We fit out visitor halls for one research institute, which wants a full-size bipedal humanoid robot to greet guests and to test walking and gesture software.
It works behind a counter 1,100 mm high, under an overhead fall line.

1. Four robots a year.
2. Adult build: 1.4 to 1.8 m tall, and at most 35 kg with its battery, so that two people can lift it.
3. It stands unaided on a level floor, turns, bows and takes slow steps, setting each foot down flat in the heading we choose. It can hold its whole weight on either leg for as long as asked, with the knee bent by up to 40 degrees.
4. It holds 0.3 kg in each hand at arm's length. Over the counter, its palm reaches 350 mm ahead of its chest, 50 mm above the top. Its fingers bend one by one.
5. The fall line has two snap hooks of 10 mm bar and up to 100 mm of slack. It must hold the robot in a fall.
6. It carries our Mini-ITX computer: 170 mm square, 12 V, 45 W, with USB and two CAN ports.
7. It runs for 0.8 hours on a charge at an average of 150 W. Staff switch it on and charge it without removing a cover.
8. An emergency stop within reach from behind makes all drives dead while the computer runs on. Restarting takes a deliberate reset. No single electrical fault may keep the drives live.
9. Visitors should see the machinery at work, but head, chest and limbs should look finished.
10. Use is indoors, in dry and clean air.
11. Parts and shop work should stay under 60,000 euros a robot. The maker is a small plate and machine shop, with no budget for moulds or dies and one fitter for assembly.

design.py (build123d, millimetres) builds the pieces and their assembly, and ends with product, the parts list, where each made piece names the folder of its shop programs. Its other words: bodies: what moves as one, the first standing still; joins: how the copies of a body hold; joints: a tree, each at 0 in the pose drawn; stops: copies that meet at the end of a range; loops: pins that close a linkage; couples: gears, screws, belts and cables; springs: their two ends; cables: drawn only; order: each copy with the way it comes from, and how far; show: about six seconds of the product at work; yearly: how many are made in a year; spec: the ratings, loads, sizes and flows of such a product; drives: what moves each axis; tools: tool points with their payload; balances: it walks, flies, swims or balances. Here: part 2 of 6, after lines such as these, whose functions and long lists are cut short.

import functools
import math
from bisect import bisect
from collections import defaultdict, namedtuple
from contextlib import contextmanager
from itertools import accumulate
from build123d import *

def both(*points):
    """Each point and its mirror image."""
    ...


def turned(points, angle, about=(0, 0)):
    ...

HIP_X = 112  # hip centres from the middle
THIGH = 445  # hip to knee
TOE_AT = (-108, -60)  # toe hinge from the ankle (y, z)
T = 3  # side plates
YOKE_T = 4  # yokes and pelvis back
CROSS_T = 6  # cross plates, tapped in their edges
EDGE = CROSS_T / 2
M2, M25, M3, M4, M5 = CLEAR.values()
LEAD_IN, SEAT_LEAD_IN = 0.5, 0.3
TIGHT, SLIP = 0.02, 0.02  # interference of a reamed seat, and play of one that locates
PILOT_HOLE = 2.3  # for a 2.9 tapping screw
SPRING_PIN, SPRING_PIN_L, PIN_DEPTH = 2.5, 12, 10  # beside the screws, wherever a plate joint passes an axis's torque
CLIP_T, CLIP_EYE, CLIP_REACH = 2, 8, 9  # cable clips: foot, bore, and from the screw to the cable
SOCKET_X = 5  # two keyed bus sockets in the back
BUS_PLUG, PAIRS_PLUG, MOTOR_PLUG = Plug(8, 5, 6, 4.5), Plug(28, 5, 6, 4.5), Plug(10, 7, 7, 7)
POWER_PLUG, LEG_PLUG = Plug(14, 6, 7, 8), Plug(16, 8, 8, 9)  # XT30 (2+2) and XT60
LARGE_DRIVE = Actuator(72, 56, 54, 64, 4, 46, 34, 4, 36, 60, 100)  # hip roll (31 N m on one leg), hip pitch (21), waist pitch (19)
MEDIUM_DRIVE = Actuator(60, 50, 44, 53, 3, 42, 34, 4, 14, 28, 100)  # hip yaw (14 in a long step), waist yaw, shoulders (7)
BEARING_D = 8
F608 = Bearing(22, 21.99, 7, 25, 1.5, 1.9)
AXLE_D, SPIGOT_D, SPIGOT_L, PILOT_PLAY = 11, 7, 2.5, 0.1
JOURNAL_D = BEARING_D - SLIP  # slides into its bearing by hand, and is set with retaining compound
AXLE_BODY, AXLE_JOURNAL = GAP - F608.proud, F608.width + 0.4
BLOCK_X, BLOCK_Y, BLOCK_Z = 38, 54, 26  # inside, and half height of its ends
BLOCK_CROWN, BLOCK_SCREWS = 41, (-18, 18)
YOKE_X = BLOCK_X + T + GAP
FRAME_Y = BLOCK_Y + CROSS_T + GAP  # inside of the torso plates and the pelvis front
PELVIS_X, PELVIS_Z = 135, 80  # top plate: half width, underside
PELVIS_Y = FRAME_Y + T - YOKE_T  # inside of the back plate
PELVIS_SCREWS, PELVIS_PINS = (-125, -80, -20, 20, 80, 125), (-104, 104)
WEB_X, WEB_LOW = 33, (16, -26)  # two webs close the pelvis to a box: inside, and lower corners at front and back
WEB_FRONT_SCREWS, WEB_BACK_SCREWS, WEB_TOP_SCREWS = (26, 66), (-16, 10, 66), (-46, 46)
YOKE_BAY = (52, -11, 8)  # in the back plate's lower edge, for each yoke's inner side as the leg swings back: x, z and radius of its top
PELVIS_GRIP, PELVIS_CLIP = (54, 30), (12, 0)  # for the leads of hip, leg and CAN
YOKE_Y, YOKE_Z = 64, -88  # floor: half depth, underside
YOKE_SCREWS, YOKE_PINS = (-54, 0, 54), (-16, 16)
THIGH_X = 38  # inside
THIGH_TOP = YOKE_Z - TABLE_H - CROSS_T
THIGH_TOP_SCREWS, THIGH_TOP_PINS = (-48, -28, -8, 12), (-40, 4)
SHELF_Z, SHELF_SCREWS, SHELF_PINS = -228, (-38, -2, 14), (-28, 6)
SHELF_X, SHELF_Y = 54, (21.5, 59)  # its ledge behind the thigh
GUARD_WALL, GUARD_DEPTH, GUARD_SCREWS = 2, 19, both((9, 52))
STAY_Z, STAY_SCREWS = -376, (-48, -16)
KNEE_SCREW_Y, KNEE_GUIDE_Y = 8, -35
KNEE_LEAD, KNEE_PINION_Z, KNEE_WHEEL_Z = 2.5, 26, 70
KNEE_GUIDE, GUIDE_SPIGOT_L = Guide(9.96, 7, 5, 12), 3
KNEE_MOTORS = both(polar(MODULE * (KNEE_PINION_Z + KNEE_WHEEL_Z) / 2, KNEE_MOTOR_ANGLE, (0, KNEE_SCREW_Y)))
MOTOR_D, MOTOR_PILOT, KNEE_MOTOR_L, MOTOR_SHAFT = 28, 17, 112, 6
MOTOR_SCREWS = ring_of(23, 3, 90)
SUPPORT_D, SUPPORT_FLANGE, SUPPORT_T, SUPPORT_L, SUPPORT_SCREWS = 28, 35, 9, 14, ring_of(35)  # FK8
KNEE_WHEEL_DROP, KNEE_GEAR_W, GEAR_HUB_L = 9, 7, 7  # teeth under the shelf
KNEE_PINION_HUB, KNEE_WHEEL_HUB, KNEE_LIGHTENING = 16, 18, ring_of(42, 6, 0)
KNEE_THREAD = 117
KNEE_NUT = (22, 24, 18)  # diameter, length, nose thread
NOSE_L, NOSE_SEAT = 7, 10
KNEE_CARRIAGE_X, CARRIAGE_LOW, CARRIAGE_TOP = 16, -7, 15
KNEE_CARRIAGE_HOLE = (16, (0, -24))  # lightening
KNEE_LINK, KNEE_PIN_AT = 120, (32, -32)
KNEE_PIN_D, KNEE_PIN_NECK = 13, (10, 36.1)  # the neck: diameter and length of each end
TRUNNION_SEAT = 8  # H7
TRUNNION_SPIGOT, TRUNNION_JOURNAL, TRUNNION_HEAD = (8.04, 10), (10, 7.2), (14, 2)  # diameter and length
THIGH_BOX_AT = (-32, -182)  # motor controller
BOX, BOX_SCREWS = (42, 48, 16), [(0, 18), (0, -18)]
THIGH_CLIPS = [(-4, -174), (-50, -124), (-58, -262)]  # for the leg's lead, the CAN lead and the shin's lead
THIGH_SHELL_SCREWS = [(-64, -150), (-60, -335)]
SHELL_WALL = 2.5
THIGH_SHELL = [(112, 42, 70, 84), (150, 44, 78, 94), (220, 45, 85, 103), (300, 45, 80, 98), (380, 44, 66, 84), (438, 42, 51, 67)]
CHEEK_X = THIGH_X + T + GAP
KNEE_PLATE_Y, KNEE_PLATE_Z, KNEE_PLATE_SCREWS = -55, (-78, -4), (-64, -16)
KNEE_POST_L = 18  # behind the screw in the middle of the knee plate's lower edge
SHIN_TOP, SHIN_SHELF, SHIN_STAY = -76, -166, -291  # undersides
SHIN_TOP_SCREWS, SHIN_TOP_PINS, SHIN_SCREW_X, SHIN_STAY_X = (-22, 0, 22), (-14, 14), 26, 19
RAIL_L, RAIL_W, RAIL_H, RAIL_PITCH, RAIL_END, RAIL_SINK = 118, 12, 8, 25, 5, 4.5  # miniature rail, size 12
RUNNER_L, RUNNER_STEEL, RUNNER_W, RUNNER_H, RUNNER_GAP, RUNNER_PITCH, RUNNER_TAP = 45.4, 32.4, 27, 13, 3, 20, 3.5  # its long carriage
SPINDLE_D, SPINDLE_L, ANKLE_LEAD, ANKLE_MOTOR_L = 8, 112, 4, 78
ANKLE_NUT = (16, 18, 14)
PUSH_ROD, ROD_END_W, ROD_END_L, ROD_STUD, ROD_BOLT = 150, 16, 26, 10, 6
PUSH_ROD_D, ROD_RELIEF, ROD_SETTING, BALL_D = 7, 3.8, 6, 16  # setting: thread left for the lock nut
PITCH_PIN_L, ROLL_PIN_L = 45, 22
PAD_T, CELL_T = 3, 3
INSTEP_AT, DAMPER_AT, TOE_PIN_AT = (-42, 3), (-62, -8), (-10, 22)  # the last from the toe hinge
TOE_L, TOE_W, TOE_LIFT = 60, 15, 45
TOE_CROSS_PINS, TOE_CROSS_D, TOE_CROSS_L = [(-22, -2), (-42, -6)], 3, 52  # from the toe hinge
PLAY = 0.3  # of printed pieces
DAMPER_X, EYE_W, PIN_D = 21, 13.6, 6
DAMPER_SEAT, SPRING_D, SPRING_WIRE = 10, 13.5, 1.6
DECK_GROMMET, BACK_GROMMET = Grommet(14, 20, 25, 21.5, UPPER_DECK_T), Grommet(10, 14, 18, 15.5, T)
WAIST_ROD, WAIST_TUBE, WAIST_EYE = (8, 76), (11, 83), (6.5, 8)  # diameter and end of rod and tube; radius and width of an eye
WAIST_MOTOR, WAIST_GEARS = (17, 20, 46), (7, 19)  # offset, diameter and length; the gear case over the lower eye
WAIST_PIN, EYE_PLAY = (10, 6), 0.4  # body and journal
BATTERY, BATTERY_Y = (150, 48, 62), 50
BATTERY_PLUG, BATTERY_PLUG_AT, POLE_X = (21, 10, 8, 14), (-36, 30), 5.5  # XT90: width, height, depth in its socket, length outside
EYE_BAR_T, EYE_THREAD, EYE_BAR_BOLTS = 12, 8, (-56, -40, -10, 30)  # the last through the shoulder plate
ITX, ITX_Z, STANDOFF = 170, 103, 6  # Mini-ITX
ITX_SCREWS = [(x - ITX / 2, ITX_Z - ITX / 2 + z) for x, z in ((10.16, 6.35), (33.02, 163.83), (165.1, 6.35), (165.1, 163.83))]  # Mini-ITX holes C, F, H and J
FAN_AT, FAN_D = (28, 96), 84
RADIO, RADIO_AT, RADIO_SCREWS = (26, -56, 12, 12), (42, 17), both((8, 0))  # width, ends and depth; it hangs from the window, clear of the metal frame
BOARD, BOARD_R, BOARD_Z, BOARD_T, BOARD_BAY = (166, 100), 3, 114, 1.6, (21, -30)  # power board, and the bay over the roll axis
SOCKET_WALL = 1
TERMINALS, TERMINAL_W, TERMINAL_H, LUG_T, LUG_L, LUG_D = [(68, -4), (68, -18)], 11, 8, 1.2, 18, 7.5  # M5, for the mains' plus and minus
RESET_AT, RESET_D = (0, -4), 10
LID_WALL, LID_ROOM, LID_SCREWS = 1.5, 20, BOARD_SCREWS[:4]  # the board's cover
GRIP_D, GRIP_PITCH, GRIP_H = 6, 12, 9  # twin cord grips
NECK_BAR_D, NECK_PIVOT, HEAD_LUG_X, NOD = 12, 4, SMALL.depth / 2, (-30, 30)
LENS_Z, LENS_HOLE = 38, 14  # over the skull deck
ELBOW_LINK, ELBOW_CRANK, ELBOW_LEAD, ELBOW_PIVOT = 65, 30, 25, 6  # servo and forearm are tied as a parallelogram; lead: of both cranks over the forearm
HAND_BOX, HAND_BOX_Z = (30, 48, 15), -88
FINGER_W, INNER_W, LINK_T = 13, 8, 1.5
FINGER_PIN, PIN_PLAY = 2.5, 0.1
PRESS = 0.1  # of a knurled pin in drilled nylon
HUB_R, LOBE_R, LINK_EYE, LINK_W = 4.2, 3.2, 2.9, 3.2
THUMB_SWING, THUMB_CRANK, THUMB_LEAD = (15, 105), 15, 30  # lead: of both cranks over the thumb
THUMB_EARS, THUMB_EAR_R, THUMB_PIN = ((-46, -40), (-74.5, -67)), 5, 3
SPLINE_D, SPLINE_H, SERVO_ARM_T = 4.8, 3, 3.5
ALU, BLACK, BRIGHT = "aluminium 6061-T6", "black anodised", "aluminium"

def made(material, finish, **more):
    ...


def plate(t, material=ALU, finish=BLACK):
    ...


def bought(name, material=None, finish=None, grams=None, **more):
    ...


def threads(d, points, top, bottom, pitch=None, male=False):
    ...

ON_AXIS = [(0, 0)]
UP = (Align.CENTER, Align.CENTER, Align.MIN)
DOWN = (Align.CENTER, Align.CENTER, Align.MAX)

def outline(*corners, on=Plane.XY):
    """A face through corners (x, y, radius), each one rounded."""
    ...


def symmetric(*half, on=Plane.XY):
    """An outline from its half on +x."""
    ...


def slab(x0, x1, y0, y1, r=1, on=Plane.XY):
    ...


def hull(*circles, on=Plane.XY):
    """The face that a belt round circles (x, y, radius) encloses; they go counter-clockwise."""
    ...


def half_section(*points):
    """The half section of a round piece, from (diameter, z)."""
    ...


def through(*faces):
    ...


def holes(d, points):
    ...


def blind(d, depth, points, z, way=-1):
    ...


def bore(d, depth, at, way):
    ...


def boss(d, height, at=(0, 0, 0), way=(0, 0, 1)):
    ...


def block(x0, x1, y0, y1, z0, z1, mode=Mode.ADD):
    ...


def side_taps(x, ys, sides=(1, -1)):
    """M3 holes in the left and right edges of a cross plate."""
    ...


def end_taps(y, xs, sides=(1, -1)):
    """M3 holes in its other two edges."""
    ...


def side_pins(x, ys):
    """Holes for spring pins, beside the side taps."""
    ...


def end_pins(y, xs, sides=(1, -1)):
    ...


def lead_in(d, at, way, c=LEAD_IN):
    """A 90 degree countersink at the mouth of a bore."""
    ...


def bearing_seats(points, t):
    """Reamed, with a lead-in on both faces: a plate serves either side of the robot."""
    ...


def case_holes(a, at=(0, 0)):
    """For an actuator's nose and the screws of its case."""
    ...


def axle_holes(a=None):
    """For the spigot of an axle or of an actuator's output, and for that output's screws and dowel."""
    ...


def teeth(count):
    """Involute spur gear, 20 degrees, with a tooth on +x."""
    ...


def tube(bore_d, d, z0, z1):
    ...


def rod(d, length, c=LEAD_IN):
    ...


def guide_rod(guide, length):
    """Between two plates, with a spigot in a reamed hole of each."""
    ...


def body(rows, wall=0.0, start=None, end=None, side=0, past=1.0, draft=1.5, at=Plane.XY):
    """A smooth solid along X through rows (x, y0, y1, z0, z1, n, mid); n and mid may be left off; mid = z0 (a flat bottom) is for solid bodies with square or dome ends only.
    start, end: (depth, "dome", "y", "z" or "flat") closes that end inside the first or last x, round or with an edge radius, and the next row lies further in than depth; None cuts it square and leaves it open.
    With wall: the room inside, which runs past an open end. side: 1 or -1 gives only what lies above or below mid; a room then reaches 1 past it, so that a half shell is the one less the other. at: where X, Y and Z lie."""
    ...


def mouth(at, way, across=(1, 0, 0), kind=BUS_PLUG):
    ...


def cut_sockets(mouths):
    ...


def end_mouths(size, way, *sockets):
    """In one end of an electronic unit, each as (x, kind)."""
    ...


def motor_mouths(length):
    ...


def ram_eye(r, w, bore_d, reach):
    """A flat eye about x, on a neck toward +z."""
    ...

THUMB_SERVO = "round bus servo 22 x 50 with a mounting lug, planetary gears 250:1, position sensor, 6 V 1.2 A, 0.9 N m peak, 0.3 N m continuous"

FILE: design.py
@bought(THUMB_SERVO, "steel", "ground steel", 1, threads=threads(2, ON_AXIS, -SPLINE_H, 3))
def make_thumb_servo_output():
    with BuildPart() as p:
        boss(SPLINE_D, 6 + SPLINE_H, (0, 0, -SPLINE_H))  # 21-tooth spline
        blind(2, SPLINE_H + 3, ON_AXIS, -SPLINE_H, 1)
    return p.part


@bought(f"servo arm {THUMB_CRANK} mm, 21-tooth spline", "PA6-GF30", "white plastic", 0.7)
def make_servo_arm():
    with BuildPart() as p:
        extrude(hull((0, 0, 4.5), (0, -THUMB_CRANK, LOBE_R)), SERVO_ARM_T)
        blind(SPLINE_D, SPLINE_H - 1, ON_AXIS, 0, 1)  # spline
        holes(M2, ON_AXIS)
        holes(FINGER_PIN - PRESS, [(0, -THUMB_CRANK)])
    return p.part


JOINT_BEARING = "flanged ball bearing F608-2Z, 8 x 22 x 7, 1.37 kN static, with a 0.4 shim"  # the knee's take 850 N each, the ankle's 820


@bought(JOINT_BEARING, "bearing steel", "ground steel", 10)
def make_joint_bearing_outer():
    b, low = F608, F608.lip - F608.width
    with BuildPart() as p:
        revolve(half_section((12.3, low), (b.od - 0.4, low), (b.od, low + 0.2), (b.od, 0), (b.flange, 0), (b.flange, b.lip), (12.3, b.lip)), Axis.Z)
    return p.part


@bought(JOINT_BEARING, "bearing steel", "ground steel", 3)
def make_joint_bearing_inner():
    with BuildPart() as p:
        revolve(tube(BEARING_D, 12.1, F608.lip - F608.width, F608.proud), Axis.Z)
    return p.part


def motor_can(length, shaft):
    """A motor standing on its face, with a pilot under it and an encoder on top."""
    with BuildPart() as p:
        revolve(half_section((0, -2), (MOTOR_PILOT - SLIP, -2), (MOTOR_PILOT - SLIP, 0), (MOTOR_D - 1, 0), (MOTOR_D, 0.5), (MOTOR_D, length - 14), (MOTOR_D - 1, length - 14),
                             (MOTOR_D - 1, length - 1), (MOTOR_D - 3, length), (0, length)), Axis.Z)
        blind(shaft + 0.1, 14, ON_AXIS, -2, 1)
        blind(3, 6, MOTOR_SCREWS, 0, 1)
        cut_sockets(motor_mouths(length))
    return p.part


KNEE_MOTOR = "DC motor 28 x 112, 15 V 6 A, 6400 rpm, 0.13 N m peak, 0.09 N m continuous, with multi-turn absolute encoder"
KNEE_SHAFT_L = CROSS_T + KNEE_WHEEL_DROP + KNEE_GEAR_W + 1


@bought(KNEE_MOTOR, "steel", "#e8e8ea paint", 252, threads=threads(3, MOTOR_SCREWS, 0, 6))
def make_knee_motor():
    return motor_can(KNEE_MOTOR_L, MOTOR_SHAFT)


@bought(KNEE_MOTOR, "steel", "ground steel", 8)
def make_knee_motor_shaft():
    with BuildPart() as p:
        boss(MOTOR_SHAFT - 0.02, KNEE_SHAFT_L + 12, (0, 0, -KNEE_SHAFT_L))
        block(-3, 3, MOTOR_SHAFT / 2 - 0.5, MOTOR_SHAFT, -KNEE_SHAFT_L, -CROSS_T, Mode.SUBTRACT)
    return p.part


def ball_nut(size, shaft):
    """Its nose points down from z = 0."""
    d, length, nose = size
    with BuildPart() as p:
        revolve(half_section((shaft + 0.1, -NOSE_L), (nose, -NOSE_L), (nose, 0), (d, 0), (d, length), (shaft + 0.1, length)), Axis.Z)
    return p.part


KNEE_BALL_SCREW = f"ball screw and nut 10 x {KNEE_LEAD}, 2.8 kN dynamic, 4.4 kN static, end machined for FK8"
KNEE_JOURNAL = GEAR_HUB_L + KNEE_GEAR_W + KNEE_WHEEL_DROP + CROSS_T + SUPPORT_T + 1


@bought(KNEE_BALL_SCREW, "steel", "ground steel", 85, threads=threads(8, ON_AXIS, KNEE_JOURNAL + 10, KNEE_JOURNAL - 1, 1, True))
def make_knee_screw():
    with BuildPart() as p:
        boss(10, KNEE_THREAD, way=(0, 0, -1))  # ball track
        boss(7.98, KNEE_JOURNAL - 1)
        boss(8, 11, (0, 0, KNEE_JOURNAL - 1))
        block(-4, 4, 3.5, 5, 1, GEAR_HUB_L - 1, Mode.SUBTRACT)
    return p.part


@bought(KNEE_BALL_SCREW, "steel", "ground steel", 55, threads=threads(KNEE_NUT[2], ON_AXIS, 0, -NOSE_L, 1, True))
def make_knee_nut():
    return ball_nut(KNEE_NUT, 10)


SUPPORT = "screw support unit FK8, pair of angular contact ball bearings, 3.3 kN"


@bought(SUPPORT, "steel", "blackened steel", 105)
def make_screw_support():
    with BuildPart() as p:
        extrude(slab(-SUPPORT_FLANGE / 2, SUPPORT_FLANGE / 2, -SUPPORT_FLANGE / 2, SUPPORT_FLANGE / 2, 5), SUPPORT_T)
        boss(SUPPORT_D - 0.04, SUPPORT_L, way=(0, 0, -1))
        holes(13.1, ON_AXIS)
        holes(M3, SUPPORT_SCREWS)
    return p.part


@bought(SUPPORT, "bearing steel", "ground steel", 15)
def make_screw_support_sleeve():
    with BuildPart() as p:
        revolve(tube(8, 13, -CROSS_T - KNEE_WHEEL_DROP, SUPPORT_T + 1), Axis.Z)
    return p.part


def nut(d, across, height, collar=None):
    with BuildPart() as p:
        with BuildSketch():
            RegularPolygon(across / 2, 6, major_radius=False)
        extrude(amount=height)
        if collar:  # holds the nylon ring
            boss(0.94 * across, collar, (0, 0, height))
        holes(d, ON_AXIS)
    return p.part


@bought("ISO10511 M8x1")
def make_lock_nut():
    return nut(8, 13, 6.8, 2.4)


@bought("ISO4035 M5")
def make_rod_nut():
    return nut(5, 8, 2.7)


def grub(length):
    with BuildPart() as p:
        revolve(half_section((0, -length), (2, -length), (3, 0.5 - length), (3, 0), (0, 0)), Axis.Z)
        with BuildSketch():
            RegularPolygon(0.75, 6, major_radius=False)
        extrude(amount=-2, mode=Mode.SUBTRACT)
    return p.part


@bought("ISO4026 M3x5")
def make_set_screw():
    return grub(5)


OVERLOAD_L = 8


@bought(f"ISO4026 M3x{OVERLOAD_L}")
def make_overload_stop():
    return grub(OVERLOAD_L)


ANKLE_DRIVE = "ball screw drive 28 mm: 15 V 7 A motor with multi-turn absolute encoder, 3.7:1 gearbox, thrust bearings, ball screw 8 x 4, 700 N peak, 320 N continuous, 105 mm/s"


@bought(ANKLE_DRIVE, "steel", "#e8e8ea paint", 190, threads=threads(3, MOTOR_SCREWS, 0, 6))
def make_ankle_motor():
    return motor_can(ANKLE_MOTOR_L, SPINDLE_D)


@bought(ANKLE_DRIVE, "steel", "ground steel", 45)
def make_ankle_screw():
    with BuildPart() as p:
        boss(SPINDLE_D, SPINDLE_L + 12, (0, 0, -SPINDLE_L))  # ball track
    return p.part


@bought(ANKLE_DRIVE, "steel", "blackened steel", 24, threads=threads(ANKLE_NUT[2], ON_AXIS, 0, -NOSE_L, 1, True))
def make_ankle_nut():
    return ball_nut(ANKLE_NUT, SPINDLE_D)


@bought("flanged plain bush 10 x 12 x 7, flange 18, plastic", "acetal (POM)", "dark grey plastic", 0.6)
def make_link_bush():
    with BuildPart() as p:
        revolve(half_section((10.05, -CROSS_T), (12, -CROSS_T), (12, 0), (18, 0), (18, 1), (10.05, 1)), Axis.Z)
    return p.part


def wrapped_bush(guide, length):
    """ISO 3547: oversize as sold, its bore closes to size in an H7 seat."""
    with BuildPart() as p:
        revolve(tube(guide.d + 0.05, guide.seat + 0.04, 0, length), Axis.Z)
    return p.part


@bought("wrapped bush 10 x 12 x 25, PTFE lined", "bronze", "bronze", 6)
def make_knee_guide_bush():
    return wrapped_bush(KNEE_GUIDE, 25)


RAIL = f"profile rail and carriage miniature 12, long, {RAIL_L} long, 3.72 kN, lightly preloaded"  # 11 N m of tilt and 8 of roll at most, of 36 and 38
RAIL_HOLES = [(0, RAIL_END + k * RAIL_PITCH - RAIL_L / 2) for k in range(5)]
RUNNER_HOLES = both((RUNNER_PITCH / 2, RUNNER_PITCH / 2), (RUNNER_PITCH / 2, -RUNNER_PITCH / 2))


def rail_section(play=0):
    w, h = RAIL_W / 2 + play, RAIL_H + play
    return symmetric((w, 0, 0), (w, 3.6, 0), (w - 1, 4.6, 0), (w - 1, 5.4, 0), (w, 6.4, 0), (w, h, 0), on=Plane.XZ)


@bought(RAIL, "bearing steel", "ground steel", 77)
def make_ankle_rail():
    with BuildPart() as p:
        extrude(rail_section(), RAIL_L / 2, both=True)
        holes(3.5, RAIL_HOLES)
        blind(6, RAIL_SINK, RAIL_HOLES, RAIL_H)
    return p.part


@bought(RAIL, "bearing steel", "ground steel", 54, threads=threads(3, RUNNER_HOLES, RUNNER_H, RUNNER_H - RUNNER_TAP))
def make_ankle_runner():
    w = RUNNER_W / 2
    with BuildPart() as p:
        block(-w, w, -RUNNER_STEEL / 2, RUNNER_STEEL / 2, RUNNER_GAP, RUNNER_H)
        block(0.4 - w, w - 0.4, -RUNNER_L / 2, RUNNER_L / 2, RUNNER_GAP, RUNNER_H - 0.5)  # end caps
        extrude(rail_section(0.05), RUNNER_L, both=True, mode=Mode.SUBTRACT)
        blind(3, RUNNER_TAP, RUNNER_HOLES, RUNNER_H)
    return p.part


@bought("slotted spring pin ISO 8752 2.5 x 12, heavy duty, 4.38 kN", "spring steel", "blackened steel", 0.274, flexible=True)
def make_spring_pin():
    with BuildPart() as p:
        revolve(half_section((1.5, 0), (SPRING_PIN, 0), (SPRING_PIN, 0.5 - SPRING_PIN_L), (SPRING_PIN - 0.5, -SPRING_PIN_L), (1.5, -SPRING_PIN_L)), Axis.Z)
    return p.part


ROD_END = "female rod end M5 with flanged high-misalignment bushes, bore 6, 30 degrees, 4 kN"


@bought(ROD_END, "steel", "blackened steel", 12, threads=threads(5, ON_AXIS, ROD_END_L, ROD_END_L - ROD_STUD - 2))
def make_rod_end():
    with BuildPart() as p:
        boss(BALL_D + 5, 6, (-3, 0, 0), (1, 0, 0))
        revolve(half_section((0, 9), (5, 9), (5, 11), (8, 14), (8, ROD_END_L), (0, ROD_END_L)), Axis.Z)
        Sphere(BALL_D / 2 + 0.03, mode=Mode.SUBTRACT)
        blind(5, ROD_STUD + 2, ON_AXIS, ROD_END_L)
    return p.part


@bought(ROD_END, "bearing steel", "ground steel", 14)
def make_rod_end_ball():
    with BuildPart() as p:
        Sphere(BALL_D / 2)
        Cylinder(4.25, ROD_END_W)
        for s in (1, -1):
            boss(13, 1, (0, 0, s * ROD_END_W / 2), (0, 0, -s))
        holes(ROD_BOLT + 0.05, ON_AXIS)
    return p.part


def damper_length(lift):
    (y, z), = turned([TOE_PIN_AT], -lift, TOE_AT)
    return math.dist((y, z), DAMPER_AT)


DAMPER = "miniature coil-over oil damper, 64 between eyes, stroke 16, spring 5 N/mm and 52 long when free"  # two give the toes 1.6 to 3.4 N m
DAMPER_L, DAMPER_CUP = damper_length(0), 8


@bought(DAMPER, "aluminium", "#7a1f22 paint", 9)
def make_damper_body():
    end = damper_length(TOE_LIFT) - DAMPER_CUP
    with BuildPart() as p:
        boss(11, EYE_W, (-EYE_W / 2, 0, 0), (1, 0, 0))
        revolve(half_section((0, 4), (8, 4), (SPRING_D, DAMPER_SEAT - 2), (SPRING_D, DAMPER_SEAT), (10, DAMPER_SEAT), (10, end), (0, end)), Axis.Z)
        blind(3.05, end - 8, ON_AXIS, end)
        bore(PIN_D + 0.05, EYE_W, (-EYE_W / 2, 0, 0), (1, 0, 0))
    return p.part


@bought(DAMPER, "steel", "chrome", 5)
def make_damper_rod():
    with BuildPart() as p:
        boss(11, EYE_W, (-EYE_W / 2, 0, 0), (1, 0, 0))
        revolve(half_section((0, 4), (8, 4), (SPRING_D, DAMPER_CUP - 1), (SPRING_D, DAMPER_CUP), (3, DAMPER_CUP), (3, 38), (0, 38)), Axis.Z)
        bore(PIN_D + 0.05, EYE_W, (-EYE_W / 2, 0, 0), (1, 0, 0))
    return p.part


SPRING_L = DAMPER_L - DAMPER_SEAT - DAMPER_CUP


@bought(DAMPER, "spring steel", "#3a2426 paint", 5)
def make_damper_spring():
    with BuildPart() as p:
        revolve(tube(SPRING_D - 2 * SPRING_WIRE, SPRING_D, 0, SPRING_L), Axis.Z)
    return p.part


def dowel(d, length):
    with BuildPart() as p:
        revolve(rod(d, length, d / 12), Axis.Z)
    return p.part


@bought(f"ISO2338 8x{PITCH_PIN_L}")
def make_pitch_pin():
    return dowel(BEARING_D, PITCH_PIN_L)


@bought(f"ISO2338 8x{ROLL_PIN_L}")
def make_roll_pin():
    return dowel(BEARING_D, ROLL_PIN_L)


@bought("knurled pin 6 x 55", "stainless steel", "stainless steel", 12)
def make_toe_pin():
    return dowel(PIN_D, 55)


@bought(f"knurled pin {TOE_CROSS_D} x {TOE_CROSS_L}, for plastics", "stainless steel", "stainless steel", 2.9)
def make_toe_cross_pin():
    return dowel(TOE_CROSS_D, TOE_CROSS_L)


@bought(f"knurled pin {FINGER_PIN} x {FINGER_W}, for plastics", "stainless steel", "stainless steel", 0.5)
def make_finger_pin():
    return dowel(FINGER_PIN, FINGER_W)


@bought(f"knurled pin {FINGER_PIN} x {INNER_W}, for plastics", "stainless steel", "stainless steel", 0.3)
def make_link_pin():
    return dowel(FINGER_PIN, INNER_W)


@bought(f"knurled pin {FINGER_PIN} x 6 with a head, for plastics", "stainless steel", "stainless steel", 0.4)
def make_crank_pin():
    with BuildPart() as p:
        revolve(half_section((0, -6), (FINGER_PIN - 0.5, -6), (FINGER_PIN, -5.7), (FINGER_PIN, 0), (4.5, 0), (4.5, 0.6), (3, 1.4), (0, 1.4)), Axis.Z)
    return p.part


@bought(f"knurled pin {THUMB_PIN} x 34, for plastics", "stainless steel", "stainless steel", 1.9)
def make_thumb_pin():
    return dowel(THUMB_PIN, 34)


@bought("button load cell 14 x 3, 1 kN, safe to 1.5 kN, M3 stud", "stainless steel", "stainless steel", 4, threads=threads(3, ON_AXIS, 0, -4, male=True))
def make_load_cell():  # a landing on a corner of the tread at 3 g gives one cell 1 kN
    with BuildPart() as p:
        boss(14, CELL_T)
        boss(3, 4, way=(0, 0, -1))
    return p.part


def grommet(g):
    with BuildPart() as p:
        revolve(half_section((g.bore, -2), (g.groove - 1, -2), (g.lip, 0), (g.groove, 0), (g.groove, g.t), (g.flange, g.t), (g.flange - 2, g.t + 2), (g.bore, g.t + 2)), Axis.Z)
    return p.part


@bought("cable grommet for a 20 mm hole in 5 mm plate, bore 14", "rubber", "black rubber", 2.5)
def make_grommet():
    return grommet(DECK_GROMMET)


@bought("cable grommet for a 14 mm hole in 3 mm plate, bore 10", "rubber", "black rubber", 0.8)
def make_small_grommet():
    return grommet(BACK_GROMMET)


def shoulder_screw(d, length, thread):
    """Its shoulder seats on z = 0."""
    with BuildPart() as p:
        revolve(half_section((0, -thread[1]), (thread[0] - 0.8, -thread[1]), (thread[0], 0.4 - thread[1]), (thread[0], 0), (d, 0), (d, length), (d + 3, length), (d + 3, length + 2.5), (0, length + 2.5)), Axis.Z)
        with BuildSketch(Plane.XY.offset(length + 2.5)):
            RegularPolygon(1.25, 6, major_radius=False)
        extrude(amount=-2, mode=Mode.SUBTRACT)
    return p.part


@bought("shoulder screw 4 x 5, M3", "stainless steel", "stainless steel", 1.4, threads=threads(3, ON_AXIS, 0, -4, male=True))
def make_link_screw():
    return shoulder_screw(NECK_PIVOT, 5, (3, 4))


@bought("shoulder screw 4 x 8, M3", "stainless steel", "stainless steel", 1.7, threads=threads(3, ON_AXIS, 0, -5, male=True))
def make_nodding_screw():
    return shoulder_screw(NECK_PIVOT, 8, (3, 5))


@bought("shoulder screw 6 x 5, M4, class 12.9", "steel", "blackened steel", 2.6, threads=threads(4, ON_AXIS, 0, -3, male=True))
def make_elbow_screw():
    return shoulder_screw(ELBOW_PIVOT, 5, (4, 3))


WAIST_RAM = "linear actuator 122 between eyes, stroke 52: brushless motor 15 V 2.5 A with driver for 12 to 18 V, RS-485, ball screw 6 x 2, absolute encoder, 170 N peak, 85 N continuous, 170 mm/s"
WAIST_RAM_MOUTHS = [mouth((x, WAIST_MOTOR[0] + WAIST_MOTOR[1] / 2 + 1, sum(WAIST_GEARS) / 2), (0, 1, 0)) for x in (-SOCKET_X, SOCKET_X)]


@bought(WAIST_RAM, "aluminium", BLACK, 100)
def make_waist_rod_drive():
    (y, d, length), (low, top) = WAIST_MOTOR, WAIST_GEARS
    with BuildPart() as p:
        extrude(slab(-d / 2 - 0.5, d / 2 + 0.5, -8, y + d / 2 + 1, 1, Plane.XY.offset(low)), top - low)
        boss(d, length, (0, y, top))
        ram_eye(*WAIST_EYE, WAIST_PIN[1] + 0.05, low)
        cut_sockets(WAIST_RAM_MOUTHS)
    return p.part


@bought(WAIST_RAM, "stainless steel", "stainless steel", 32)
def make_waist_rod_tube():
    d, top = WAIST_TUBE
    with BuildPart() as p:
        revolve(half_section((WAIST_ROD[0] + 0.05, WAIST_GEARS[1]), (d, WAIST_GEARS[1]), (d, top - 1), (d - 2, top), (WAIST_ROD[0] + 0.05, top)), Axis.Z)
    return p.part


@bought(WAIST_RAM, "steel", "chrome", 22)
def make_waist_rod():
    (d, length), (r, w) = WAIST_ROD, WAIST_EYE
    with BuildPart() as p:
        Sphere(r + 1, rotation=(0, 90, 0))
        Box(w, 20, 20, mode=Mode.INTERSECT)
        revolve(half_section((0, 5), (5, 5), (5, 9), (d, 11), (d, length), (0, length)), Axis.Z)
        bore(WAIST_PIN[1] + 0.05, w, (-w / 2, 0, 0), (1, 0, 0))
    return p.part


RADIO_MOUTH = mouth((0, RADIO[2], RADIO[3] / 2), (0, 1, 0))


@bought("USB wireless adapter in its case, 5 V", "ABS", "white plastic", 18, threads=threads(3, RADIO_SCREWS, 0, 7))
def make_wireless_adapter():
    w, low, top, h = RADIO
    with BuildPart() as p:
        extrude(slab(-w / 2, w / 2, low, top, 3), h)
        cut_sockets([RADIO_MOUTH])
        blind(3, 7, RADIO_SCREWS, 0, 1)
    return p.part


@bought("DIN137 M8")
def make_wave_washer():
    with BuildPart() as p:
        revolve(tube(8.4, 16, 0, 0.5), Axis.Z)
    return p.part


def hexagon_post(length, stud, depth):
    with BuildPart() as p:
        with BuildSketch():
            RegularPolygon(2.75, 6, major_radius=False)
        extrude(amount=length)
        boss(3, stud, way=(0, 0, -1))
        blind(3, depth, ON_AXIS, length)
    return p.part


@bought("hexagon standoff M3 x 6, male-female, brass", "brass", "brass", 1.3, threads=threads(3, ON_AXIS, STANDOFF, 1) + threads(3, ON_AXIS, 0, -4, male=True))
def make_standoff():
    return hexagon_post(STANDOFF, 4, STANDOFF - 1)


@bought("hexagon standoff M3 x 18, male-female, stud 8, steel", "steel", "zinc steel", 3.5, threads=threads(3, ON_AXIS, KNEE_POST_L, KNEE_POST_L - 8) + threads(3, ON_AXIS, 0, -8, male=True))
def make_knee_post():
    return hexagon_post(KNEE_POST_L, 8, 8)


@bought("eye bolt DIN 580 M8, 140 kg, steel C15E, zinc-plated", "steel", "zinc steel", 60, threads=threads(EYE_THREAD, ON_AXIS, 0, -13, male=True))
def make_tether_eye():
    with BuildPart() as p:
        boss(20, 6)
        boss(EYE_THREAD, 13, way=(0, 0, -1))
        with Locations(Plane.XZ.shift_origin((0, 0, 18.5))):
            Torus(14, 4)
    return p.part


def module(size, mouths):
    """A cased electronic unit with cooling ribs, tapped from below."""
    w, length, h = size
    with BuildPart() as p:
        extrude(slab(-w / 2, w / 2, -length / 2, length / 2, 2), h)
        if all(plane.z_dir.Z == 0 for plane, _ in mouths):
            with Locations((0, 0, h)), GridLocations(5, 0, int(w / 5) - 1, 1):
                Box(2, length - 16, 3, mode=Mode.SUBTRACT)
        cut_sockets(mouths)
        blind(3, 7, BOX_SCREWS, 0, 1)
    return p.part


def boxed(name, finish, grams):
    return bought(name, "aluminium", finish, grams, threads=threads(3, BOX_SCREWS, 0, 7))


# Each list is symmetric about its unit's middle, or lies in it, so that one unit serves both sides.
KNEE_MOUTHS = [mouth((x, y, BOX[2]), (0, 0, 1), kind=kind) for x, y, kind in ((0, 17, LEG_PLUG), (0, 6, POWER_PLUG), (0, -4, BUS_PLUG), (-12, -17, MOTOR_PLUG), (12, -17, MOTOR_PLUG))]
ANKLE_MOUTHS = end_mouths(BOX, 1, (-14, MOTOR_PLUG), (0, POWER_PLUG), (14, MOTOR_PLUG)) + end_mouths(BOX, -1, (-13, BUS_PLUG), (13, BUS_PLUG))
HAND_MOUTHS = end_mouths(HAND_BOX, 1, (0, POWER_PLUG)) + [mouth((0, 12, HAND_BOX[2]), (0, 0, 1))] + end_mouths(HAND_BOX, -1, (-6.5, BUS_PLUG), (6.5, BUS_PLUG))
CONVERTER_MOUTHS = end_mouths(BOX, 1, (0, BUS_PLUG)) + end_mouths(BOX, -1, (0, BUS_PLUG))
INTERFACE_MOUTHS = end_mouths(BOX, 1, (0, BUS_PLUG)) + end_mouths(BOX, -1, (0, PAIRS_PLUG))
SENSOR_MOUTHS = end_mouths(HAND_BOX, 1, (0, BUS_PLUG))


@boxed("dual DC motor controller, CAN, 12 to 24 V, 2 x 10 A, with encoder supplies and inputs, XT60 inlet and a 15 A fused outlet", "dark grey paint", 45)
def make_motor_controller():
    return module(BOX, KNEE_MOUTHS)


@boxed("dual DC motor controller, CAN, 12 to 24 V, 2 x 10 A, with encoder supplies and inputs, and four bridge inputs", "dark grey paint", 45)
def make_ankle_controller():
    return module(BOX, ANKLE_MOUTHS)


@boxed("hand controller, 12 to 24 V, RS-485 to servo bus, with 6 V 5 A converter and fused outlets of 7.5 A and 3 A", "dark grey paint", 22)
def make_hand_controller():
    return module(HAND_BOX, HAND_MOUTHS)


@boxed("DC converter 12 V 5 A for the computer", BRIGHT, 60)
def make_converter():
    return module(BOX, CONVERTER_MOUTHS)


@boxed("USB to RS-485 interface, five ports, an input and an output with a 0.1 s watchdog on one 13-pin socket", "dark grey paint", 45)
def make_bus_interface():
    return module(BOX, INTERFACE_MOUTHS)


@boxed("inertial sensor, 9 axes, USB, 5 V", "#b02a28 paint", 20)
def make_inertial_sensor():
    return module(HAND_BOX, SENSOR_MOUTHS)


CONTACTOR_STUDS, CONTACTOR_H = [(3, -9), (3, 9), (-10, 0)], 46  # plus, switched plus, and minus for its live outlet

CONTACTOR_MOUTHS = [mouth((s * 18, 0, 5), (s, 0, 0), (0, 1, 0), kind) for s, kind in ((1, MOTOR_PLUG), (-1, BUS_PLUG))]  # coil, mirror contact and live plus; live outlet


@bought("DC contactor 100 A, 15 V coil with diode, breaking mirror contact, 40 A slow main fuse and 7.5 A fused live outlet", "PA6-GF30", "black plastic", 150, threads=threads(3, BOX_SCREWS, 0, 7))
def make_contactor():
    with BuildPart() as p:
        extrude(slab(-18, 18, -24, 24, 4), 10)
        boss(34, CONTACTOR_H - 6)
        for x, y in CONTACTOR_STUDS:
            boss(6, 6, (x, y, CONTACTOR_H - 6))
        blind(3, 7, BOX_SCREWS, 0, 1)
        cut_sockets(CONTACTOR_MOUTHS)
    return p.part


def battery_socket(grow=0):
    w, h = BATTERY_PLUG[0] / 2 + grow, BATTERY_PLUG[1] / 2 + grow
    return symmetric((w, -h, 0.5), (w, h, 3))


BATTERY_MOUTH, _ = mouth((BATTERY_PLUG_AT[0], -BATTERY[1] / 2, BATTERY_PLUG_AT[1]), (0, -1, 0))


@bought("lithium pack 14.8 V 10 Ah, 100 A peak, with protection board and thermistor, on/off switch, charging socket and XT90 outlet", "lithium polymer", "light grey plastic", 880)
def make_battery():
    length, w, h = BATTERY
    with BuildPart() as p:
        extrude(slab(-w / 2, w / 2, 0, h, 3, Plane.YZ), length / 2, both=True)
        extrude(BATTERY_MOUTH * battery_socket(), -BATTERY_PLUG[2], mode=Mode.SUBTRACT)
        block(-16, -4, w / 2, w / 2 + 4, h / 2 - 8, h / 2 + 8)  # switch
        bore(6, 10, (10, w / 2, h / 2), (0, -1, 0))  # charging socket
    return p.part


@bought("XT90 plug, two contacts, 90 A peak", "PA6", "yellow plastic", 8)
def make_battery_plug():
    with BuildPart() as p:
        extrude(battery_socket(0.02), BATTERY_PLUG[3])
        extrude(battery_socket(0.02), -BATTERY_PLUG[2])
    return p.part


@bought("twin cord grip for two 6 mm cables, drawn shut by one M3 screw", "PA6", "black plastic", 1.5)
def make_cord_grip():
    reach, leads = GRIP_PITCH / 2 + 4.5, both((GRIP_PITCH / 2, GRIP_H / 2))
    with BuildPart() as p:
        extrude(slab(-reach, reach, 0, GRIP_H, 3, Plane.XZ), 4, both=True)
        for x, z in leads:
            bore(GRIP_D, 8, (x, -4, z), (0, 1, 0))
            block(x, 2 * x, -4, 4, z - 0.5, z + 0.5, Mode.SUBTRACT)
        holes(3.2, ON_AXIS)
    return p.part


CLIP_Z = CLIP_EYE / 2 + 1


@bought("cable clip for an M3 screw, with a ratchet strap for leads up to 8 mm", "PA6", "black plastic", 0.5)
def make_cable_clip():
    with BuildPart() as p:
        extrude(slab(-4, 4, -4, CLIP_REACH, 2), CLIP_T)
        boss(CLIP_EYE + 1.8, 5, (-2.5, CLIP_REACH, CLIP_Z), (1, 0, 0))
        bore(CLIP_EYE, 10, (-5, CLIP_REACH, CLIP_Z), (1, 0, 0))
        holes(3.2, ON_AXIS)
    return p.part


STOP, STOP_DEEP, STOP_CONTACTS = "latching mushroom stop switch for a 22 mm hole, 40 mm head, two positively breaking contacts on a clip-on block, 24 V 3 A", 47, (38, 20)


@bought(STOP, "PA6", "red plastic", 28, threads=threads(22, ON_AXIS, -0.5, -13, 1.5, True))
def make_stop_button():
    with BuildPart() as p:
        revolve(half_section((0, -13), (22, -13), (22, 0), (29.5, 0), (29.5, 11), (18, 11), (18, 20), (40, 20), (40, 31), (34, 37), (22, 39), (0, 39)), Axis.Z)
    return p.part


@bought(STOP, "PA6", "grey plastic", 4, threads=threads(22, ON_AXIS, 0, 6, 1.5))
def make_stop_button_nut():
    with BuildPart() as p:
        revolve(tube(22, 29, 0, 6), Axis.Z)
    return p.part


@bought(STOP, "PA6", "grey plastic", 28)
def make_stop_contacts():
    x, y = (v / 2 for v in STOP_CONTACTS)
    with BuildPart() as p:
        extrude(slab(-15, 15, -15, 15, 2, Plane.XY.offset(-13)), -6)
        block(-x, x, -y, y, -19, -STOP_DEEP)
    return p.part


@bought("push button for a printed board, 12 x 12, one making contact, 24 V 0.5 A, with a tall cap", "PA6", "blue plastic", 2)
def make_reset_button():
    with BuildPart() as p:
        extrude(slab(-6, 6, -6, 6), 7)
        boss(RESET_D, LID_ROOM + LID_WALL)
    return p.part


def socket_mouth(kind):
    return mouth((0, 0, kind.height / 2 + SOCKET_WALL), (0, -1, 0), kind=kind)


def board_socket(kind, length):
    w = kind.width / 2 + SOCKET_WALL
    with BuildPart() as p:
        block(-w, w, 0, length, 0, kind.height + 2 * SOCKET_WALL)
        cut_sockets([socket_mouth(kind)])
    return p.part


@bought("XT30 (2+2) socket for a printed board, right angle, 15 A (30 A peak)", "PA6", "black plastic", 2)
def make_power_socket():
    return board_socket(POWER_PLUG, 13)


@bought("XT60 socket for a printed board, right angle, 30 A (60 A peak)", "PA6", "yellow plastic", 4)
def make_leg_socket():
    return board_socket(LEG_PLUG, 15)


@bought("keyed socket for a printed board, right angle, 13 contacts at 2 mm", "PA6", "white plastic", 1)
def make_pairs_socket():
    return board_socket(PAIRS_PLUG, 8)


@bought("keyed socket for a printed board, right angle, 2 x 3 contacts at 3 mm, 8.5 A", "PA6", "black plastic", 1.2)
def make_contactor_socket():
    return board_socket(MOTOR_PLUG, 10)


@bought("keyed socket for a printed board, right angle, 4 contacts at 2 mm", "PA6", "white plastic", 0.4)
def make_stop_socket():
    return board_socket(BUS_PLUG, 8)


BOARD_SOCKETS = {POWER_PLUG: make_power_socket, LEG_PLUG: make_leg_socket, PAIRS_PLUG: make_pairs_socket, MOTOR_PLUG: make_contactor_socket, BUS_PLUG: make_stop_socket}


@bought("screw terminal M5 for a printed board, tinned brass, 85 A", "brass", "nickel", 6, threads=threads(5, ON_AXIS, TERMINAL_H, 0))
def make_board_terminal():
    w = TERMINAL_W / 2
    with BuildPart() as p:
        extrude(slab(-w, w, -w, w), TERMINAL_H)
        holes(5, ON_AXIS)
    return p.part


@bought("tubular cable lug 6 mm2, M5, tinned copper", "copper", "nickel", 3)
def make_cable_lug():  # crimped shut on its lead
    with BuildPart() as p:
        extrude(outline((-5, 5, 4.9), (-5, -5, 2), (-2, -10, 0), (2, -10, 0), (5, -5, 2), (5, 5, 4.9)), LUG_T)
        boss(LUG_D, LUG_L - 8, (0, -8, LUG_D / 2 - 0.2), (0, -1, 0))
        holes(5.3, ON_AXIS)
    return p.part


COMPUTER = "Mini-ITX computer 170 x 170, 12 V 45 W, with flash disk, two CAN ports and blower cooler"
PORTS_X, PORTS = -68, [(87, -42), (111, -36), (135, -44), (159, -38)]
PORT_MOUTHS = [mouth((PORTS_X, y, BOARD_T + 12), (-1, 0, 0), (0, 1, 0)) for y, _ in PORTS] + [mouth((-50, PORTS[0][0], BOARD_T + 20), (0, 0, 1))]
CAN_AT = both((24, 24)) + [(66, 26)]  # and a USB header
CAN_MOUTHS = [mouth((x, y, BOARD_T + 8), (0, 0, 1)) for x, y in CAN_AT]
COOLER_Z = (BOARD_T + 8, BOARD_T + 28)


@bought(COMPUTER, "FR4", "#3c3f3a plastic", 420)
def make_computer():
    with BuildPart() as p:
        extrude(slab(-ITX / 2, ITX / 2, ITX_Z - ITX / 2, ITX_Z + ITX / 2, 2), BOARD_T)
        block(FAN_AT[0] - 30, FAN_AT[0] + 30, FAN_AT[1] - 30, FAN_AT[1] + 30, BOARD_T, COOLER_Z[0])  # processor and heat spreader
        for x in (-56, -40, -24, -8, 8, 24, 40):  # capacitors
            boss(8, 10, (x, 36, BOARD_T))
        for x, y in CAN_AT:
            block(x - 6, x + 6, y - 4, y + 4, BOARD_T, BOARD_T + 8)
        cut_sockets(CAN_MOUTHS)
        holes(M3, ITX_SCREWS)
    return p.part


@bought(COMPUTER, "steel", "nickel", 70)
def make_computer_ports():
    with BuildPart() as p:
        block(PORTS_X, PORTS_X + 6, PORTS[0][0] - 9, PORTS[-1][0] + 9, BOARD_T, BOARD_T + 6)
        for y, reach in PORTS:
            block(PORTS_X, reach, y - 9, y + 9, BOARD_T, BOARD_T + 20)
        cut_sockets(PORT_MOUTHS)
    return p.part


@bought(COMPUTER, "aluminium", "#6d6468 paint", 230)
def make_computer_cooler():
    x, y = FAN_AT
    with BuildPart() as p:
        extrude(outline((x - 56, y + 70, 4), (x - 56, y - 22, 30), (x - 24, y - 48, 30), (x + 44, y - 48, 20), (x + 44, y + 70, 4), on=Plane.XY.offset(COOLER_Z[0])), COOLER_Z[1] - COOLER_Z[0])
        boss(FAN_D + 3, 2, (x, y, COOLER_Z[1]))
        blind(FAN_D - 4, 18, [FAN_AT], COOLER_Z[1] + 2)
    return p.part


@bought(COMPUTER, "PBT-GF30", "#38322f plastic", 25)
def make_computer_fan():
    low = COOLER_Z[1] - 16
    with BuildPart() as p:
        boss(FAN_D - 8, 2, (*FAN_AT, low))
        boss(30, 15, (*FAN_AT, low))
        with Locations((*FAN_AT, low)), PolarLocations(27, 21):
            Box(22, 1, 13, rotation=(0, 0, 25), align=UP)
    return p.part


@bought(COMPUTER, "aluminium", "#d9b9ac paint", 1)
def make_computer_fan_cap():
    with BuildPart() as p:
        boss(24, 1, (*FAN_AT, COOLER_Z[1] - 1))
    return p.part


HEAD_UNIT_SCREWS = both((12, 0))
CAMERA_MOUTHS, SPEAKER_MOUTHS = [mouth((0, 12, 40), (0, 1, 0))], [mouth((0, 22, 20), (0, 1, 0))]


@bought("USB camera 1080p with microphone, 5 V", "ABS", "black plastic", 35, threads=threads(3, HEAD_UNIT_SCREWS, 0, 7))
def make_camera():
    with BuildPart() as p:
        extrude(slab(-18, 18, -8, 12, 3), 50)
        boss(16, 20, (0, -8, LENS_Z), (0, -1, 0))
        bore(10, 2, (0, -28, LENS_Z), (0, 1, 0))
        cut_sockets(CAMERA_MOUTHS)
        blind(3, 7, HEAD_UNIT_SCREWS, 0, 1)
    return p.part


@bought("USB loudspeaker in its box, 40 mm, 5 V 2 W", "ABS", "black plastic", 60, threads=threads(3, HEAD_UNIT_SCREWS, 0, 7))
def make_loudspeaker():
    with BuildPart() as p:
        extrude(slab(-24, 24, -22, 22, 6), 30)
        with Locations((0, 0, 30)):
            Cone(8, 19, 6, align=DOWN, mode=Mode.SUBTRACT)
        cut_sockets(SPEAKER_MOUTHS)
        blind(3, 7, HEAD_UNIT_SCREWS, 0, 1)
    return p.part


# ================================================================ joints
@made("stainless steel 303", "stainless steel")
def make_axle():
    """Spigot in the plate under z = 0, body, and journal for the bearing."""
    end, c = AXLE_BODY + AXLE_JOURNAL, 0.3
    with BuildPart() as p:
        revolve(half_section((0, -SPIGOT_L), (SPIGOT_D - 2 * c, -SPIGOT_L), (SPIGOT_D, c - SPIGOT_L), (SPIGOT_D, 0), (AXLE_D - 0.04, 0), (AXLE_D - 0.04, AXLE_BODY),
                             (JOURNAL_D, AXLE_BODY), (JOURNAL_D, end - c), (JOURNAL_D - 2 * c, end), (0, end)), Axis.Z)
        blind(5, 13, ON_AXIS, -SPIGOT_L, 1)
    return p.part


def block_holes(*ends):
    return [(s * (BLOCK_Y + EDGE), z) for s in ends for z in BLOCK_SCREWS]


def cheek_blank():
    reach = BLOCK_Y + CROSS_T
    extrude(symmetric((20, -BLOCK_CROWN, 40), (reach, -BLOCK_Z, 4), (reach, BLOCK_Z, 4), (20, BLOCK_CROWN, 40)), T)
    holes(M3, block_holes(1, -1))
    holes(SPRING_PIN, both((BLOCK_Y + EDGE, 0)))


@plate(T)
def make_block_cheek():
    with BuildPart() as p:
        cheek_blank()
        bearing_seats(ON_AXIS, T)
        holes(24, both((35, 0)))  # lightening
    return p.part


@plate(T)
def make_actuator_cheek():
    with BuildPart() as p:
        cheek_blank()
        case_holes(LARGE_DRIVE)
    return p.part


@plate(CROSS_T, finish=BRIGHT)
def make_block_end():  # the large and the medium actuator have one output pattern
    with BuildPart() as p:
        extrude(slab(-BLOCK_X, BLOCK_X, -BLOCK_Z, BLOCK_Z), CROSS_T)
        axle_holes(LARGE_DRIVE)
        side_taps(BLOCK_X, BLOCK_SCREWS)
        side_pins(BLOCK_X, [0])
    return p.part


# ================================================================ pelvis and hips
PELVIS_TOP = PELVIS_Z + CROSS_T
PELVIS_HOLES, PELVIS_PIN_HOLES = ([(x, PELVIS_Z + EDGE) for x in xs] for xs in (PELVIS_SCREWS, PELVIS_PINS))
WEB_FRONT_HOLES, WEB_BACK_HOLES, WEB_TOP_HOLES = (both(*[(WEB_X + EDGE, v) for v in row]) for row in (WEB_FRONT_SCREWS, WEB_BACK_SCREWS, WEB_TOP_SCREWS))


@plate(T)
def make_pelvis_front():
    with BuildPart() as p:
        extrude(symmetric((30, -30, 12), (46, 38, 8), (HIP_X - 26, 38, 8), (HIP_X - 16, -18, 14), (HIP_X + 16, -18, 14), (PELVIS_X + 5, 60, 20), (PELVIS_X + 5, PELVIS_TOP, 4)), T)
        bearing_seats(both((HIP_X, 0)), T)
        holes(M3, PELVIS_HOLES + WEB_FRONT_HOLES)
        holes(3, both(PELVIS_CLIP))
        for s in (1, -1):
            through(outline((s * (HIP_X - 7), 20, 4), (s * (HIP_X + 8), 20, 4), (s * (HIP_X + 17), 64, 4), (s * (HIP_X - 16), 64, 4)))
    return p.part


@plate(YOKE_T)
def make_pelvis_back():
    r = LARGE_DRIVE.d / 2 + 4
    with BuildPart() as p:
        extrude(symmetric((WEB_X + CROSS_T + YOKE_T, WEB_LOW[1], 4), YOKE_BAY, (HIP_X - 12, -r, 40), (HIP_X + r - 2.5, -r, r - 4), (HIP_X + r - 2.5, 20, 40), (PELVIS_X + 2, PELVIS_TOP, 4)), YOKE_T)
        for at in both((HIP_X, 0)):
            case_holes(LARGE_DRIVE, at)
        holes(M3, PELVIS_HOLES + WEB_BACK_HOLES)
        holes(SPRING_PIN, PELVIS_PIN_HOLES)
        holes(3, both(PELVIS_GRIP, PELVIS_CLIP))
        through(slab(-26, 26, 16, 68, 8), slab(50, 120, 50, 68, 8), slab(-120, -50, 50, 68, 8))
    return p.part


@plate(CROSS_T)
def make_pelvis_top():
    with BuildPart() as p:
        extrude(slab(-PELVIS_X, PELVIS_X, -FRAME_Y, PELVIS_Y), CROSS_T)
        case_holes(MEDIUM_DRIVE)
        holes(M3, WEB_TOP_HOLES)
        through(slab(46, PELVIS_X - 10, -56, 54, 12), slab(10 - PELVIS_X, -46, -56, 54, 12), slab(-26, 26, 38, 54, 7), slab(-26, 26, -56, -38, 7))
        end_taps(FRAME_Y, PELVIS_SCREWS, sides=(-1,))
        end_taps(PELVIS_Y, PELVIS_SCREWS, sides=(1,))
        end_pins(PELVIS_Y, PELVIS_PINS, sides=(1,))
    return p.part


@plate(CROSS_T)
def make_pelvis_web():
    front, back = WEB_LOW
    with BuildPart() as p:
        extrude(outline((-FRAME_Y, front, 2), (PELVIS_Y, back, 2), (PELVIS_Y, PELVIS_Z, 1), (-FRAME_Y, PELVIS_Z, 1)), CROSS_T)
        through(outline((-56, 22, 6), (-56, 65, 6), (38, 65, 6)), outline((-36, 16, 3), (55, 57, 6), (55, -11, 6)))  # a diagonal stays between them
        side_taps(FRAME_Y, WEB_FRONT_SCREWS, sides=(-1,))
        side_taps(PELVIS_Y, WEB_BACK_SCREWS, sides=(1,))
        end_taps(PELVIS_Z, WEB_TOP_SCREWS, sides=(1,))
    return p.part


YOKE_HOLES, YOKE_PIN_HOLES = ([(y, YOKE_Z + EDGE) for y in ys] for ys in (YOKE_SCREWS, YOKE_PINS))


@plate(YOKE_T)
def make_hip_yoke_side():
    with BuildPart() as p:
        extrude(symmetric((YOKE_Y, YOKE_Z, 2), (YOKE_Y - 5, -35, 100), (32, 24, 24)), YOKE_T)
        through(symmetric((44, -72, 6), (34, -34, 14)))
        axle_holes(LARGE_DRIVE)
        holes(M3, YOKE_HOLES)
        holes(SPRING_PIN, YOKE_PIN_HOLES)
    return p.part


@plate(CROSS_T)
def make_hip_yoke_floor():
    with BuildPart() as p:
        extrude(slab(-YOKE_X, YOKE_X, -YOKE_Y, YOKE_Y), CROSS_T)
        axle_holes(MEDIUM_DRIVE)
        through(*[symmetric((34, s * 26, 8), (39, s * 57, 4)) for s in (1, -1)])
        side_taps(YOKE_X, YOKE_SCREWS)
        side_pins(YOKE_X, YOKE_PINS)
    return p.part


# ================================================================ thigh
THIGH_HOLES = [(y, z + EDGE) for z, ys in ((THIGH_TOP, THIGH_TOP_SCREWS), (SHELF_Z, SHELF_SCREWS), (STAY_Z, STAY_SCREWS)) for y in ys]
THIGH_PIN_HOLES = [(y, z + EDGE) for z, ys in ((THIGH_TOP, THIGH_TOP_PINS), (SHELF_Z, SHELF_PINS)) for y in ys]
THIGH_BOX_HOLES = turned(BOX_SCREWS, 90, THIGH_BOX_AT)


@plate(T)
def make_thigh_side():
    top = THIGH_TOP + CROSS_T
    with BuildPart() as p:
        extrude(outline((20, top, 3), (-64.5, top, 6), (-89, -225, 400), (-71, -360, 400), (-44, -432, 20), (-20, -THIGH - 20, 16), (21, -THIGH - 20, 20),
                        (21, -425, 40), (6, -380, 80), (6, -290, 80), (20, -240, 80)), T)
        bearing_seats([(0, -THIGH)], T)
        holes(M3, THIGH_HOLES + THIGH_BOX_HOLES + THIGH_SHELL_SCREWS)
        holes(SPRING_PIN, THIGH_PIN_HOLES)
        holes(3, THIGH_CLIPS)
    return p.part


@plate(CROSS_T)
def make_thigh_top():
    with BuildPart() as p:
        extrude(slab(-THIGH_X, THIGH_X, -56, 36, 3), CROSS_T)
        case_holes(MEDIUM_DRIVE)
        through(slab(-22, 22, -49, -35, 6))
        side_taps(THIGH_X, THIGH_TOP_SCREWS)
        side_pins(THIGH_X, THIGH_TOP_PINS)
    return p.part


@plate(CROSS_T)
def make_knee_shelf():
    with BuildPart() as p:
        extrude(symmetric((THIGH_X, -46, 1), (THIGH_X, SHELF_Y[0], 0.5), (SHELF_X, SHELF_Y[0], 6), (SHELF_X, SHELF_Y[1], 14)), CROSS_T)
        holes(SUPPORT_D + 0.2, [(0, KNEE_SCREW_Y)])
        holes(3, turned(SUPPORT_SCREWS, 0, (0, KNEE_SCREW_Y)))
        holes(MOTOR_PILOT, KNEE_MOTORS)
        holes(M3, [q for at in KNEE_MOTORS for q in turned(MOTOR_SCREWS, 0, at)] + GUARD_SCREWS)
        holes(KNEE_GUIDE.spigot, [(0, KNEE_GUIDE_Y)])
        through(slab(10, 25, -39, -14, 6), slab(-25, -10, -39, -14, 6))  # lightening
        side_taps(THIGH_X, SHELF_SCREWS)
        side_pins(THIGH_X, SHELF_PINS)
    return p.part


@plate(CROSS_T)
def make_thigh_stay():
    with BuildPart() as p:
        extrude(slab(-THIGH_X, THIGH_X, -56, -8), CROSS_T)
        holes(KNEE_GUIDE.spigot, [(0, KNEE_GUIDE_Y)])
        through(slab(11, 27, -49, -15, 6), slab(-27, -11, -49, -15, 6))  # lightening
        side_taps(THIGH_X, STAY_SCREWS)
    return p.part


@made("alloy steel 42CrMo4", "blackened steel")
def make_knee_pinion():
    with BuildPart() as p:
        extrude(teeth(KNEE_PINION_Z), -KNEE_GEAR_W - 2)
        boss(KNEE_PINION_HUB, GEAR_HUB_L)
        holes(MOTOR_SHAFT, ON_AXIS)
        bore(3, 10, (0, 0, GEAR_HUB_L / 2), (0, 1, 0))
    return p.part


@made("aluminium 7075-T6", BRIGHT)
def make_knee_wheel():
    with BuildPart() as p:
        extrude(teeth(KNEE_WHEEL_Z), -KNEE_GEAR_W)
        boss(KNEE_WHEEL_HUB, GEAR_HUB_L)
        holes(8, ON_AXIS)
        holes(16, KNEE_LIGHTENING)
        bore(3, 10, (0, 0, GEAR_HUB_L / 2), (0, 1, 0))
    return p.part


KNEE_GUIDE_L = SHELF_Z - STAY_Z - CROSS_T


@made("hardened shaft steel", "ground steel")
def make_knee_guide():
    return guide_rod(KNEE_GUIDE, KNEE_GUIDE_L)


@made(ALU, BLACK)
def make_knee_carriage():
    guide = KNEE_GUIDE_Y - KNEE_SCREW_Y
    with BuildPart() as p:
        extrude(symmetric((KNEE_CARRIAGE_X, 14, 5), (KNEE_CARRIAGE_X, -12, 10), (10, guide - 10, 8), on=Plane.XY.offset(CARRIAGE_LOW)), CARRIAGE_TOP - CARRIAGE_LOW)
        holes(11, ON_AXIS)
        holes(KNEE_CARRIAGE_HOLE[0], KNEE_CARRIAGE_HOLE[1:])
        blind(KNEE_NUT[2], NOSE_SEAT, ON_AXIS, CARRIAGE_TOP)
        holes(KNEE_GUIDE.seat, [(0, guide)])
        lead_in(KNEE_GUIDE.seat, (0, guide, CARRIAGE_TOP), (0, 0, -1))
        bore(TRUNNION_SEAT, 2 * KNEE_CARRIAGE_X, (-KNEE_CARRIAGE_X, 0, 0), (1, 0, 0))
        for s in (1, -1):
            lead_in(TRUNNION_SEAT, (s * KNEE_CARRIAGE_X, 0, 0), (-s, 0, 0), SEAT_LEAD_IN)
    return p.part


@made("alloy steel 42CrMo4", "blackened steel")
def make_knee_trunnion():
    """Pressed into the carriage up to its shoulder; a link's 720 N bend it with 55 MPa."""
    (spigot, deep), (journal, reach), (head, high), c = TRUNNION_SPIGOT, TRUNNION_JOURNAL, TRUNNION_HEAD, SEAT_LEAD_IN
    with BuildPart() as p:
        revolve(half_section((0, -deep), (spigot - 2 * c, -deep), (spigot, c - deep), (spigot, 0), (journal, 0), (journal, reach), (head, reach), (head, reach + high), (0, reach + high)), Axis.Z)
    return p.part


@plate(CROSS_T, finish=BRIGHT)
def make_knee_link():
    with BuildPart() as p:
        extrude(symmetric((11, 11, 10), (11, -10, 12), (6, -22, 20), (6, 22 - KNEE_LINK, 20), (11, 10 - KNEE_LINK, 12), (11, -11 - KNEE_LINK, 10)), CROSS_T)
        holes(12 - TIGHT, [(0, 0), (0, -KNEE_LINK)])
    return p.part


@made("alloy steel 42CrMo4", "blackened steel")
def make_knee_pin():
    """Bent by the two links with 240 MPa; a spigot at each end lies in a cheek."""
    (neck, reach), length, c = KNEE_PIN_NECK, 2 * CHEEK_X, 0.3
    end = [(0, -SPIGOT_L), (SPIGOT_D - 2 * c, -SPIGOT_L), (SPIGOT_D, c - SPIGOT_L), (SPIGOT_D, 0), (neck - 2 * c, 0), (neck, c), (neck, reach), (KNEE_PIN_D, reach)]
    with BuildPart() as p:
        revolve(half_section(*end, *((d, length - z) for d, z in reversed(end))), Axis.Z)
        blind(5, 15, ON_AXIS, -SPIGOT_L, 1)
        blind(5, 15, ON_AXIS, length + SPIGOT_L)
    return p.part


@made("PA12", "black plastic")
def make_knee_guard():  # a tray round the gears, under the shelf
    (front, back), w = SHELF_Y, GUARD_WALL
    with BuildPart() as p:
        extrude(symmetric((SHELF_X, front, 6), (SHELF_X, back, 14)), GUARD_DEPTH + w)
        extrude(symmetric((SHELF_X - w, front + w, 6 - w), (SHELF_X - w, back - w, 14 - w)), GUARD_DEPTH, mode=Mode.SUBTRACT)
        block(-THIGH_X, THIGH_X, front - 1, front + w + 1, 0, GUARD_DEPTH, Mode.SUBTRACT)
        extrude(slab(PLAY - THIGH_X, THIGH_X - PLAY, KNEE_GUIDE_Y + 8, front + w, 1, Plane.XY.offset(GUARD_DEPTH)), w)
        through(slab(-KNEE_WHEEL_HUB / 2 - 2, KNEE_WHEEL_HUB / 2 + 2, KNEE_GUIDE_Y - 10, KNEE_SCREW_Y + KNEE_WHEEL_HUB / 2 + 2, 10))
        for x, y in GUARD_SCREWS:
            extrude(slab(x - 4, x + 4, y - 4, back - w / 2, 2), GUARD_DEPTH)
        blind(PILOT_HOLE, 9, GUARD_SCREWS, 0, 1)
    return p.part


WHITE = "white paint"
DOWNWARD_FRONT = Plane((0, 0, 0), x_dir=(0, 0, -1), z_dir=(0, -1, 0))


@made("PA12", WHITE)
def make_thigh_shell():
    rows = [(drop, -half, half, rim - 10, crown, 4, rim) for drop, half, rim, crown in THIGH_SHELL]
    shape = dict(side=1, start=(5, "flat"), end=(5, "flat"), draft=0, at=DOWNWARD_FRONT)
    with BuildPart() as p:
        add(body(rows, **shape))
        add(body(rows, SHELL_WALL, **shape), mode=Mode.SUBTRACT)
        for (y, z), reach in zip(THIGH_SHELL_SCREWS, (-89, -88)):  # lugs between the side plates
            for s in (1, -1):
                extrude(outline((y + 6, z - 6, 5), (y + 6, z + 6, 5), (reach, z + 6, 0), (reach, z - 6, 0), on=Plane.YZ.offset(s * THIGH_X)), 9, dir=(-s, 0, 0))
                bore(PILOT_HOLE, 9, (s * THIGH_X, y, z), (-s, 0, 0))
    return p.part


# ================================================================ shin
KNEE_HOLES = [(y, SHIN_TOP + EDGE) for y in SHIN_TOP_SCREWS] + [(KNEE_PLATE_Y + EDGE, z) for z in KNEE_PLATE_SCREWS]
KNEE_PIN_HOLES, SHIN_PIN_HOLES = [(y, SHIN_TOP + EDGE) for y in SHIN_TOP_PINS], [(0, SHIN_SHELF + EDGE)]
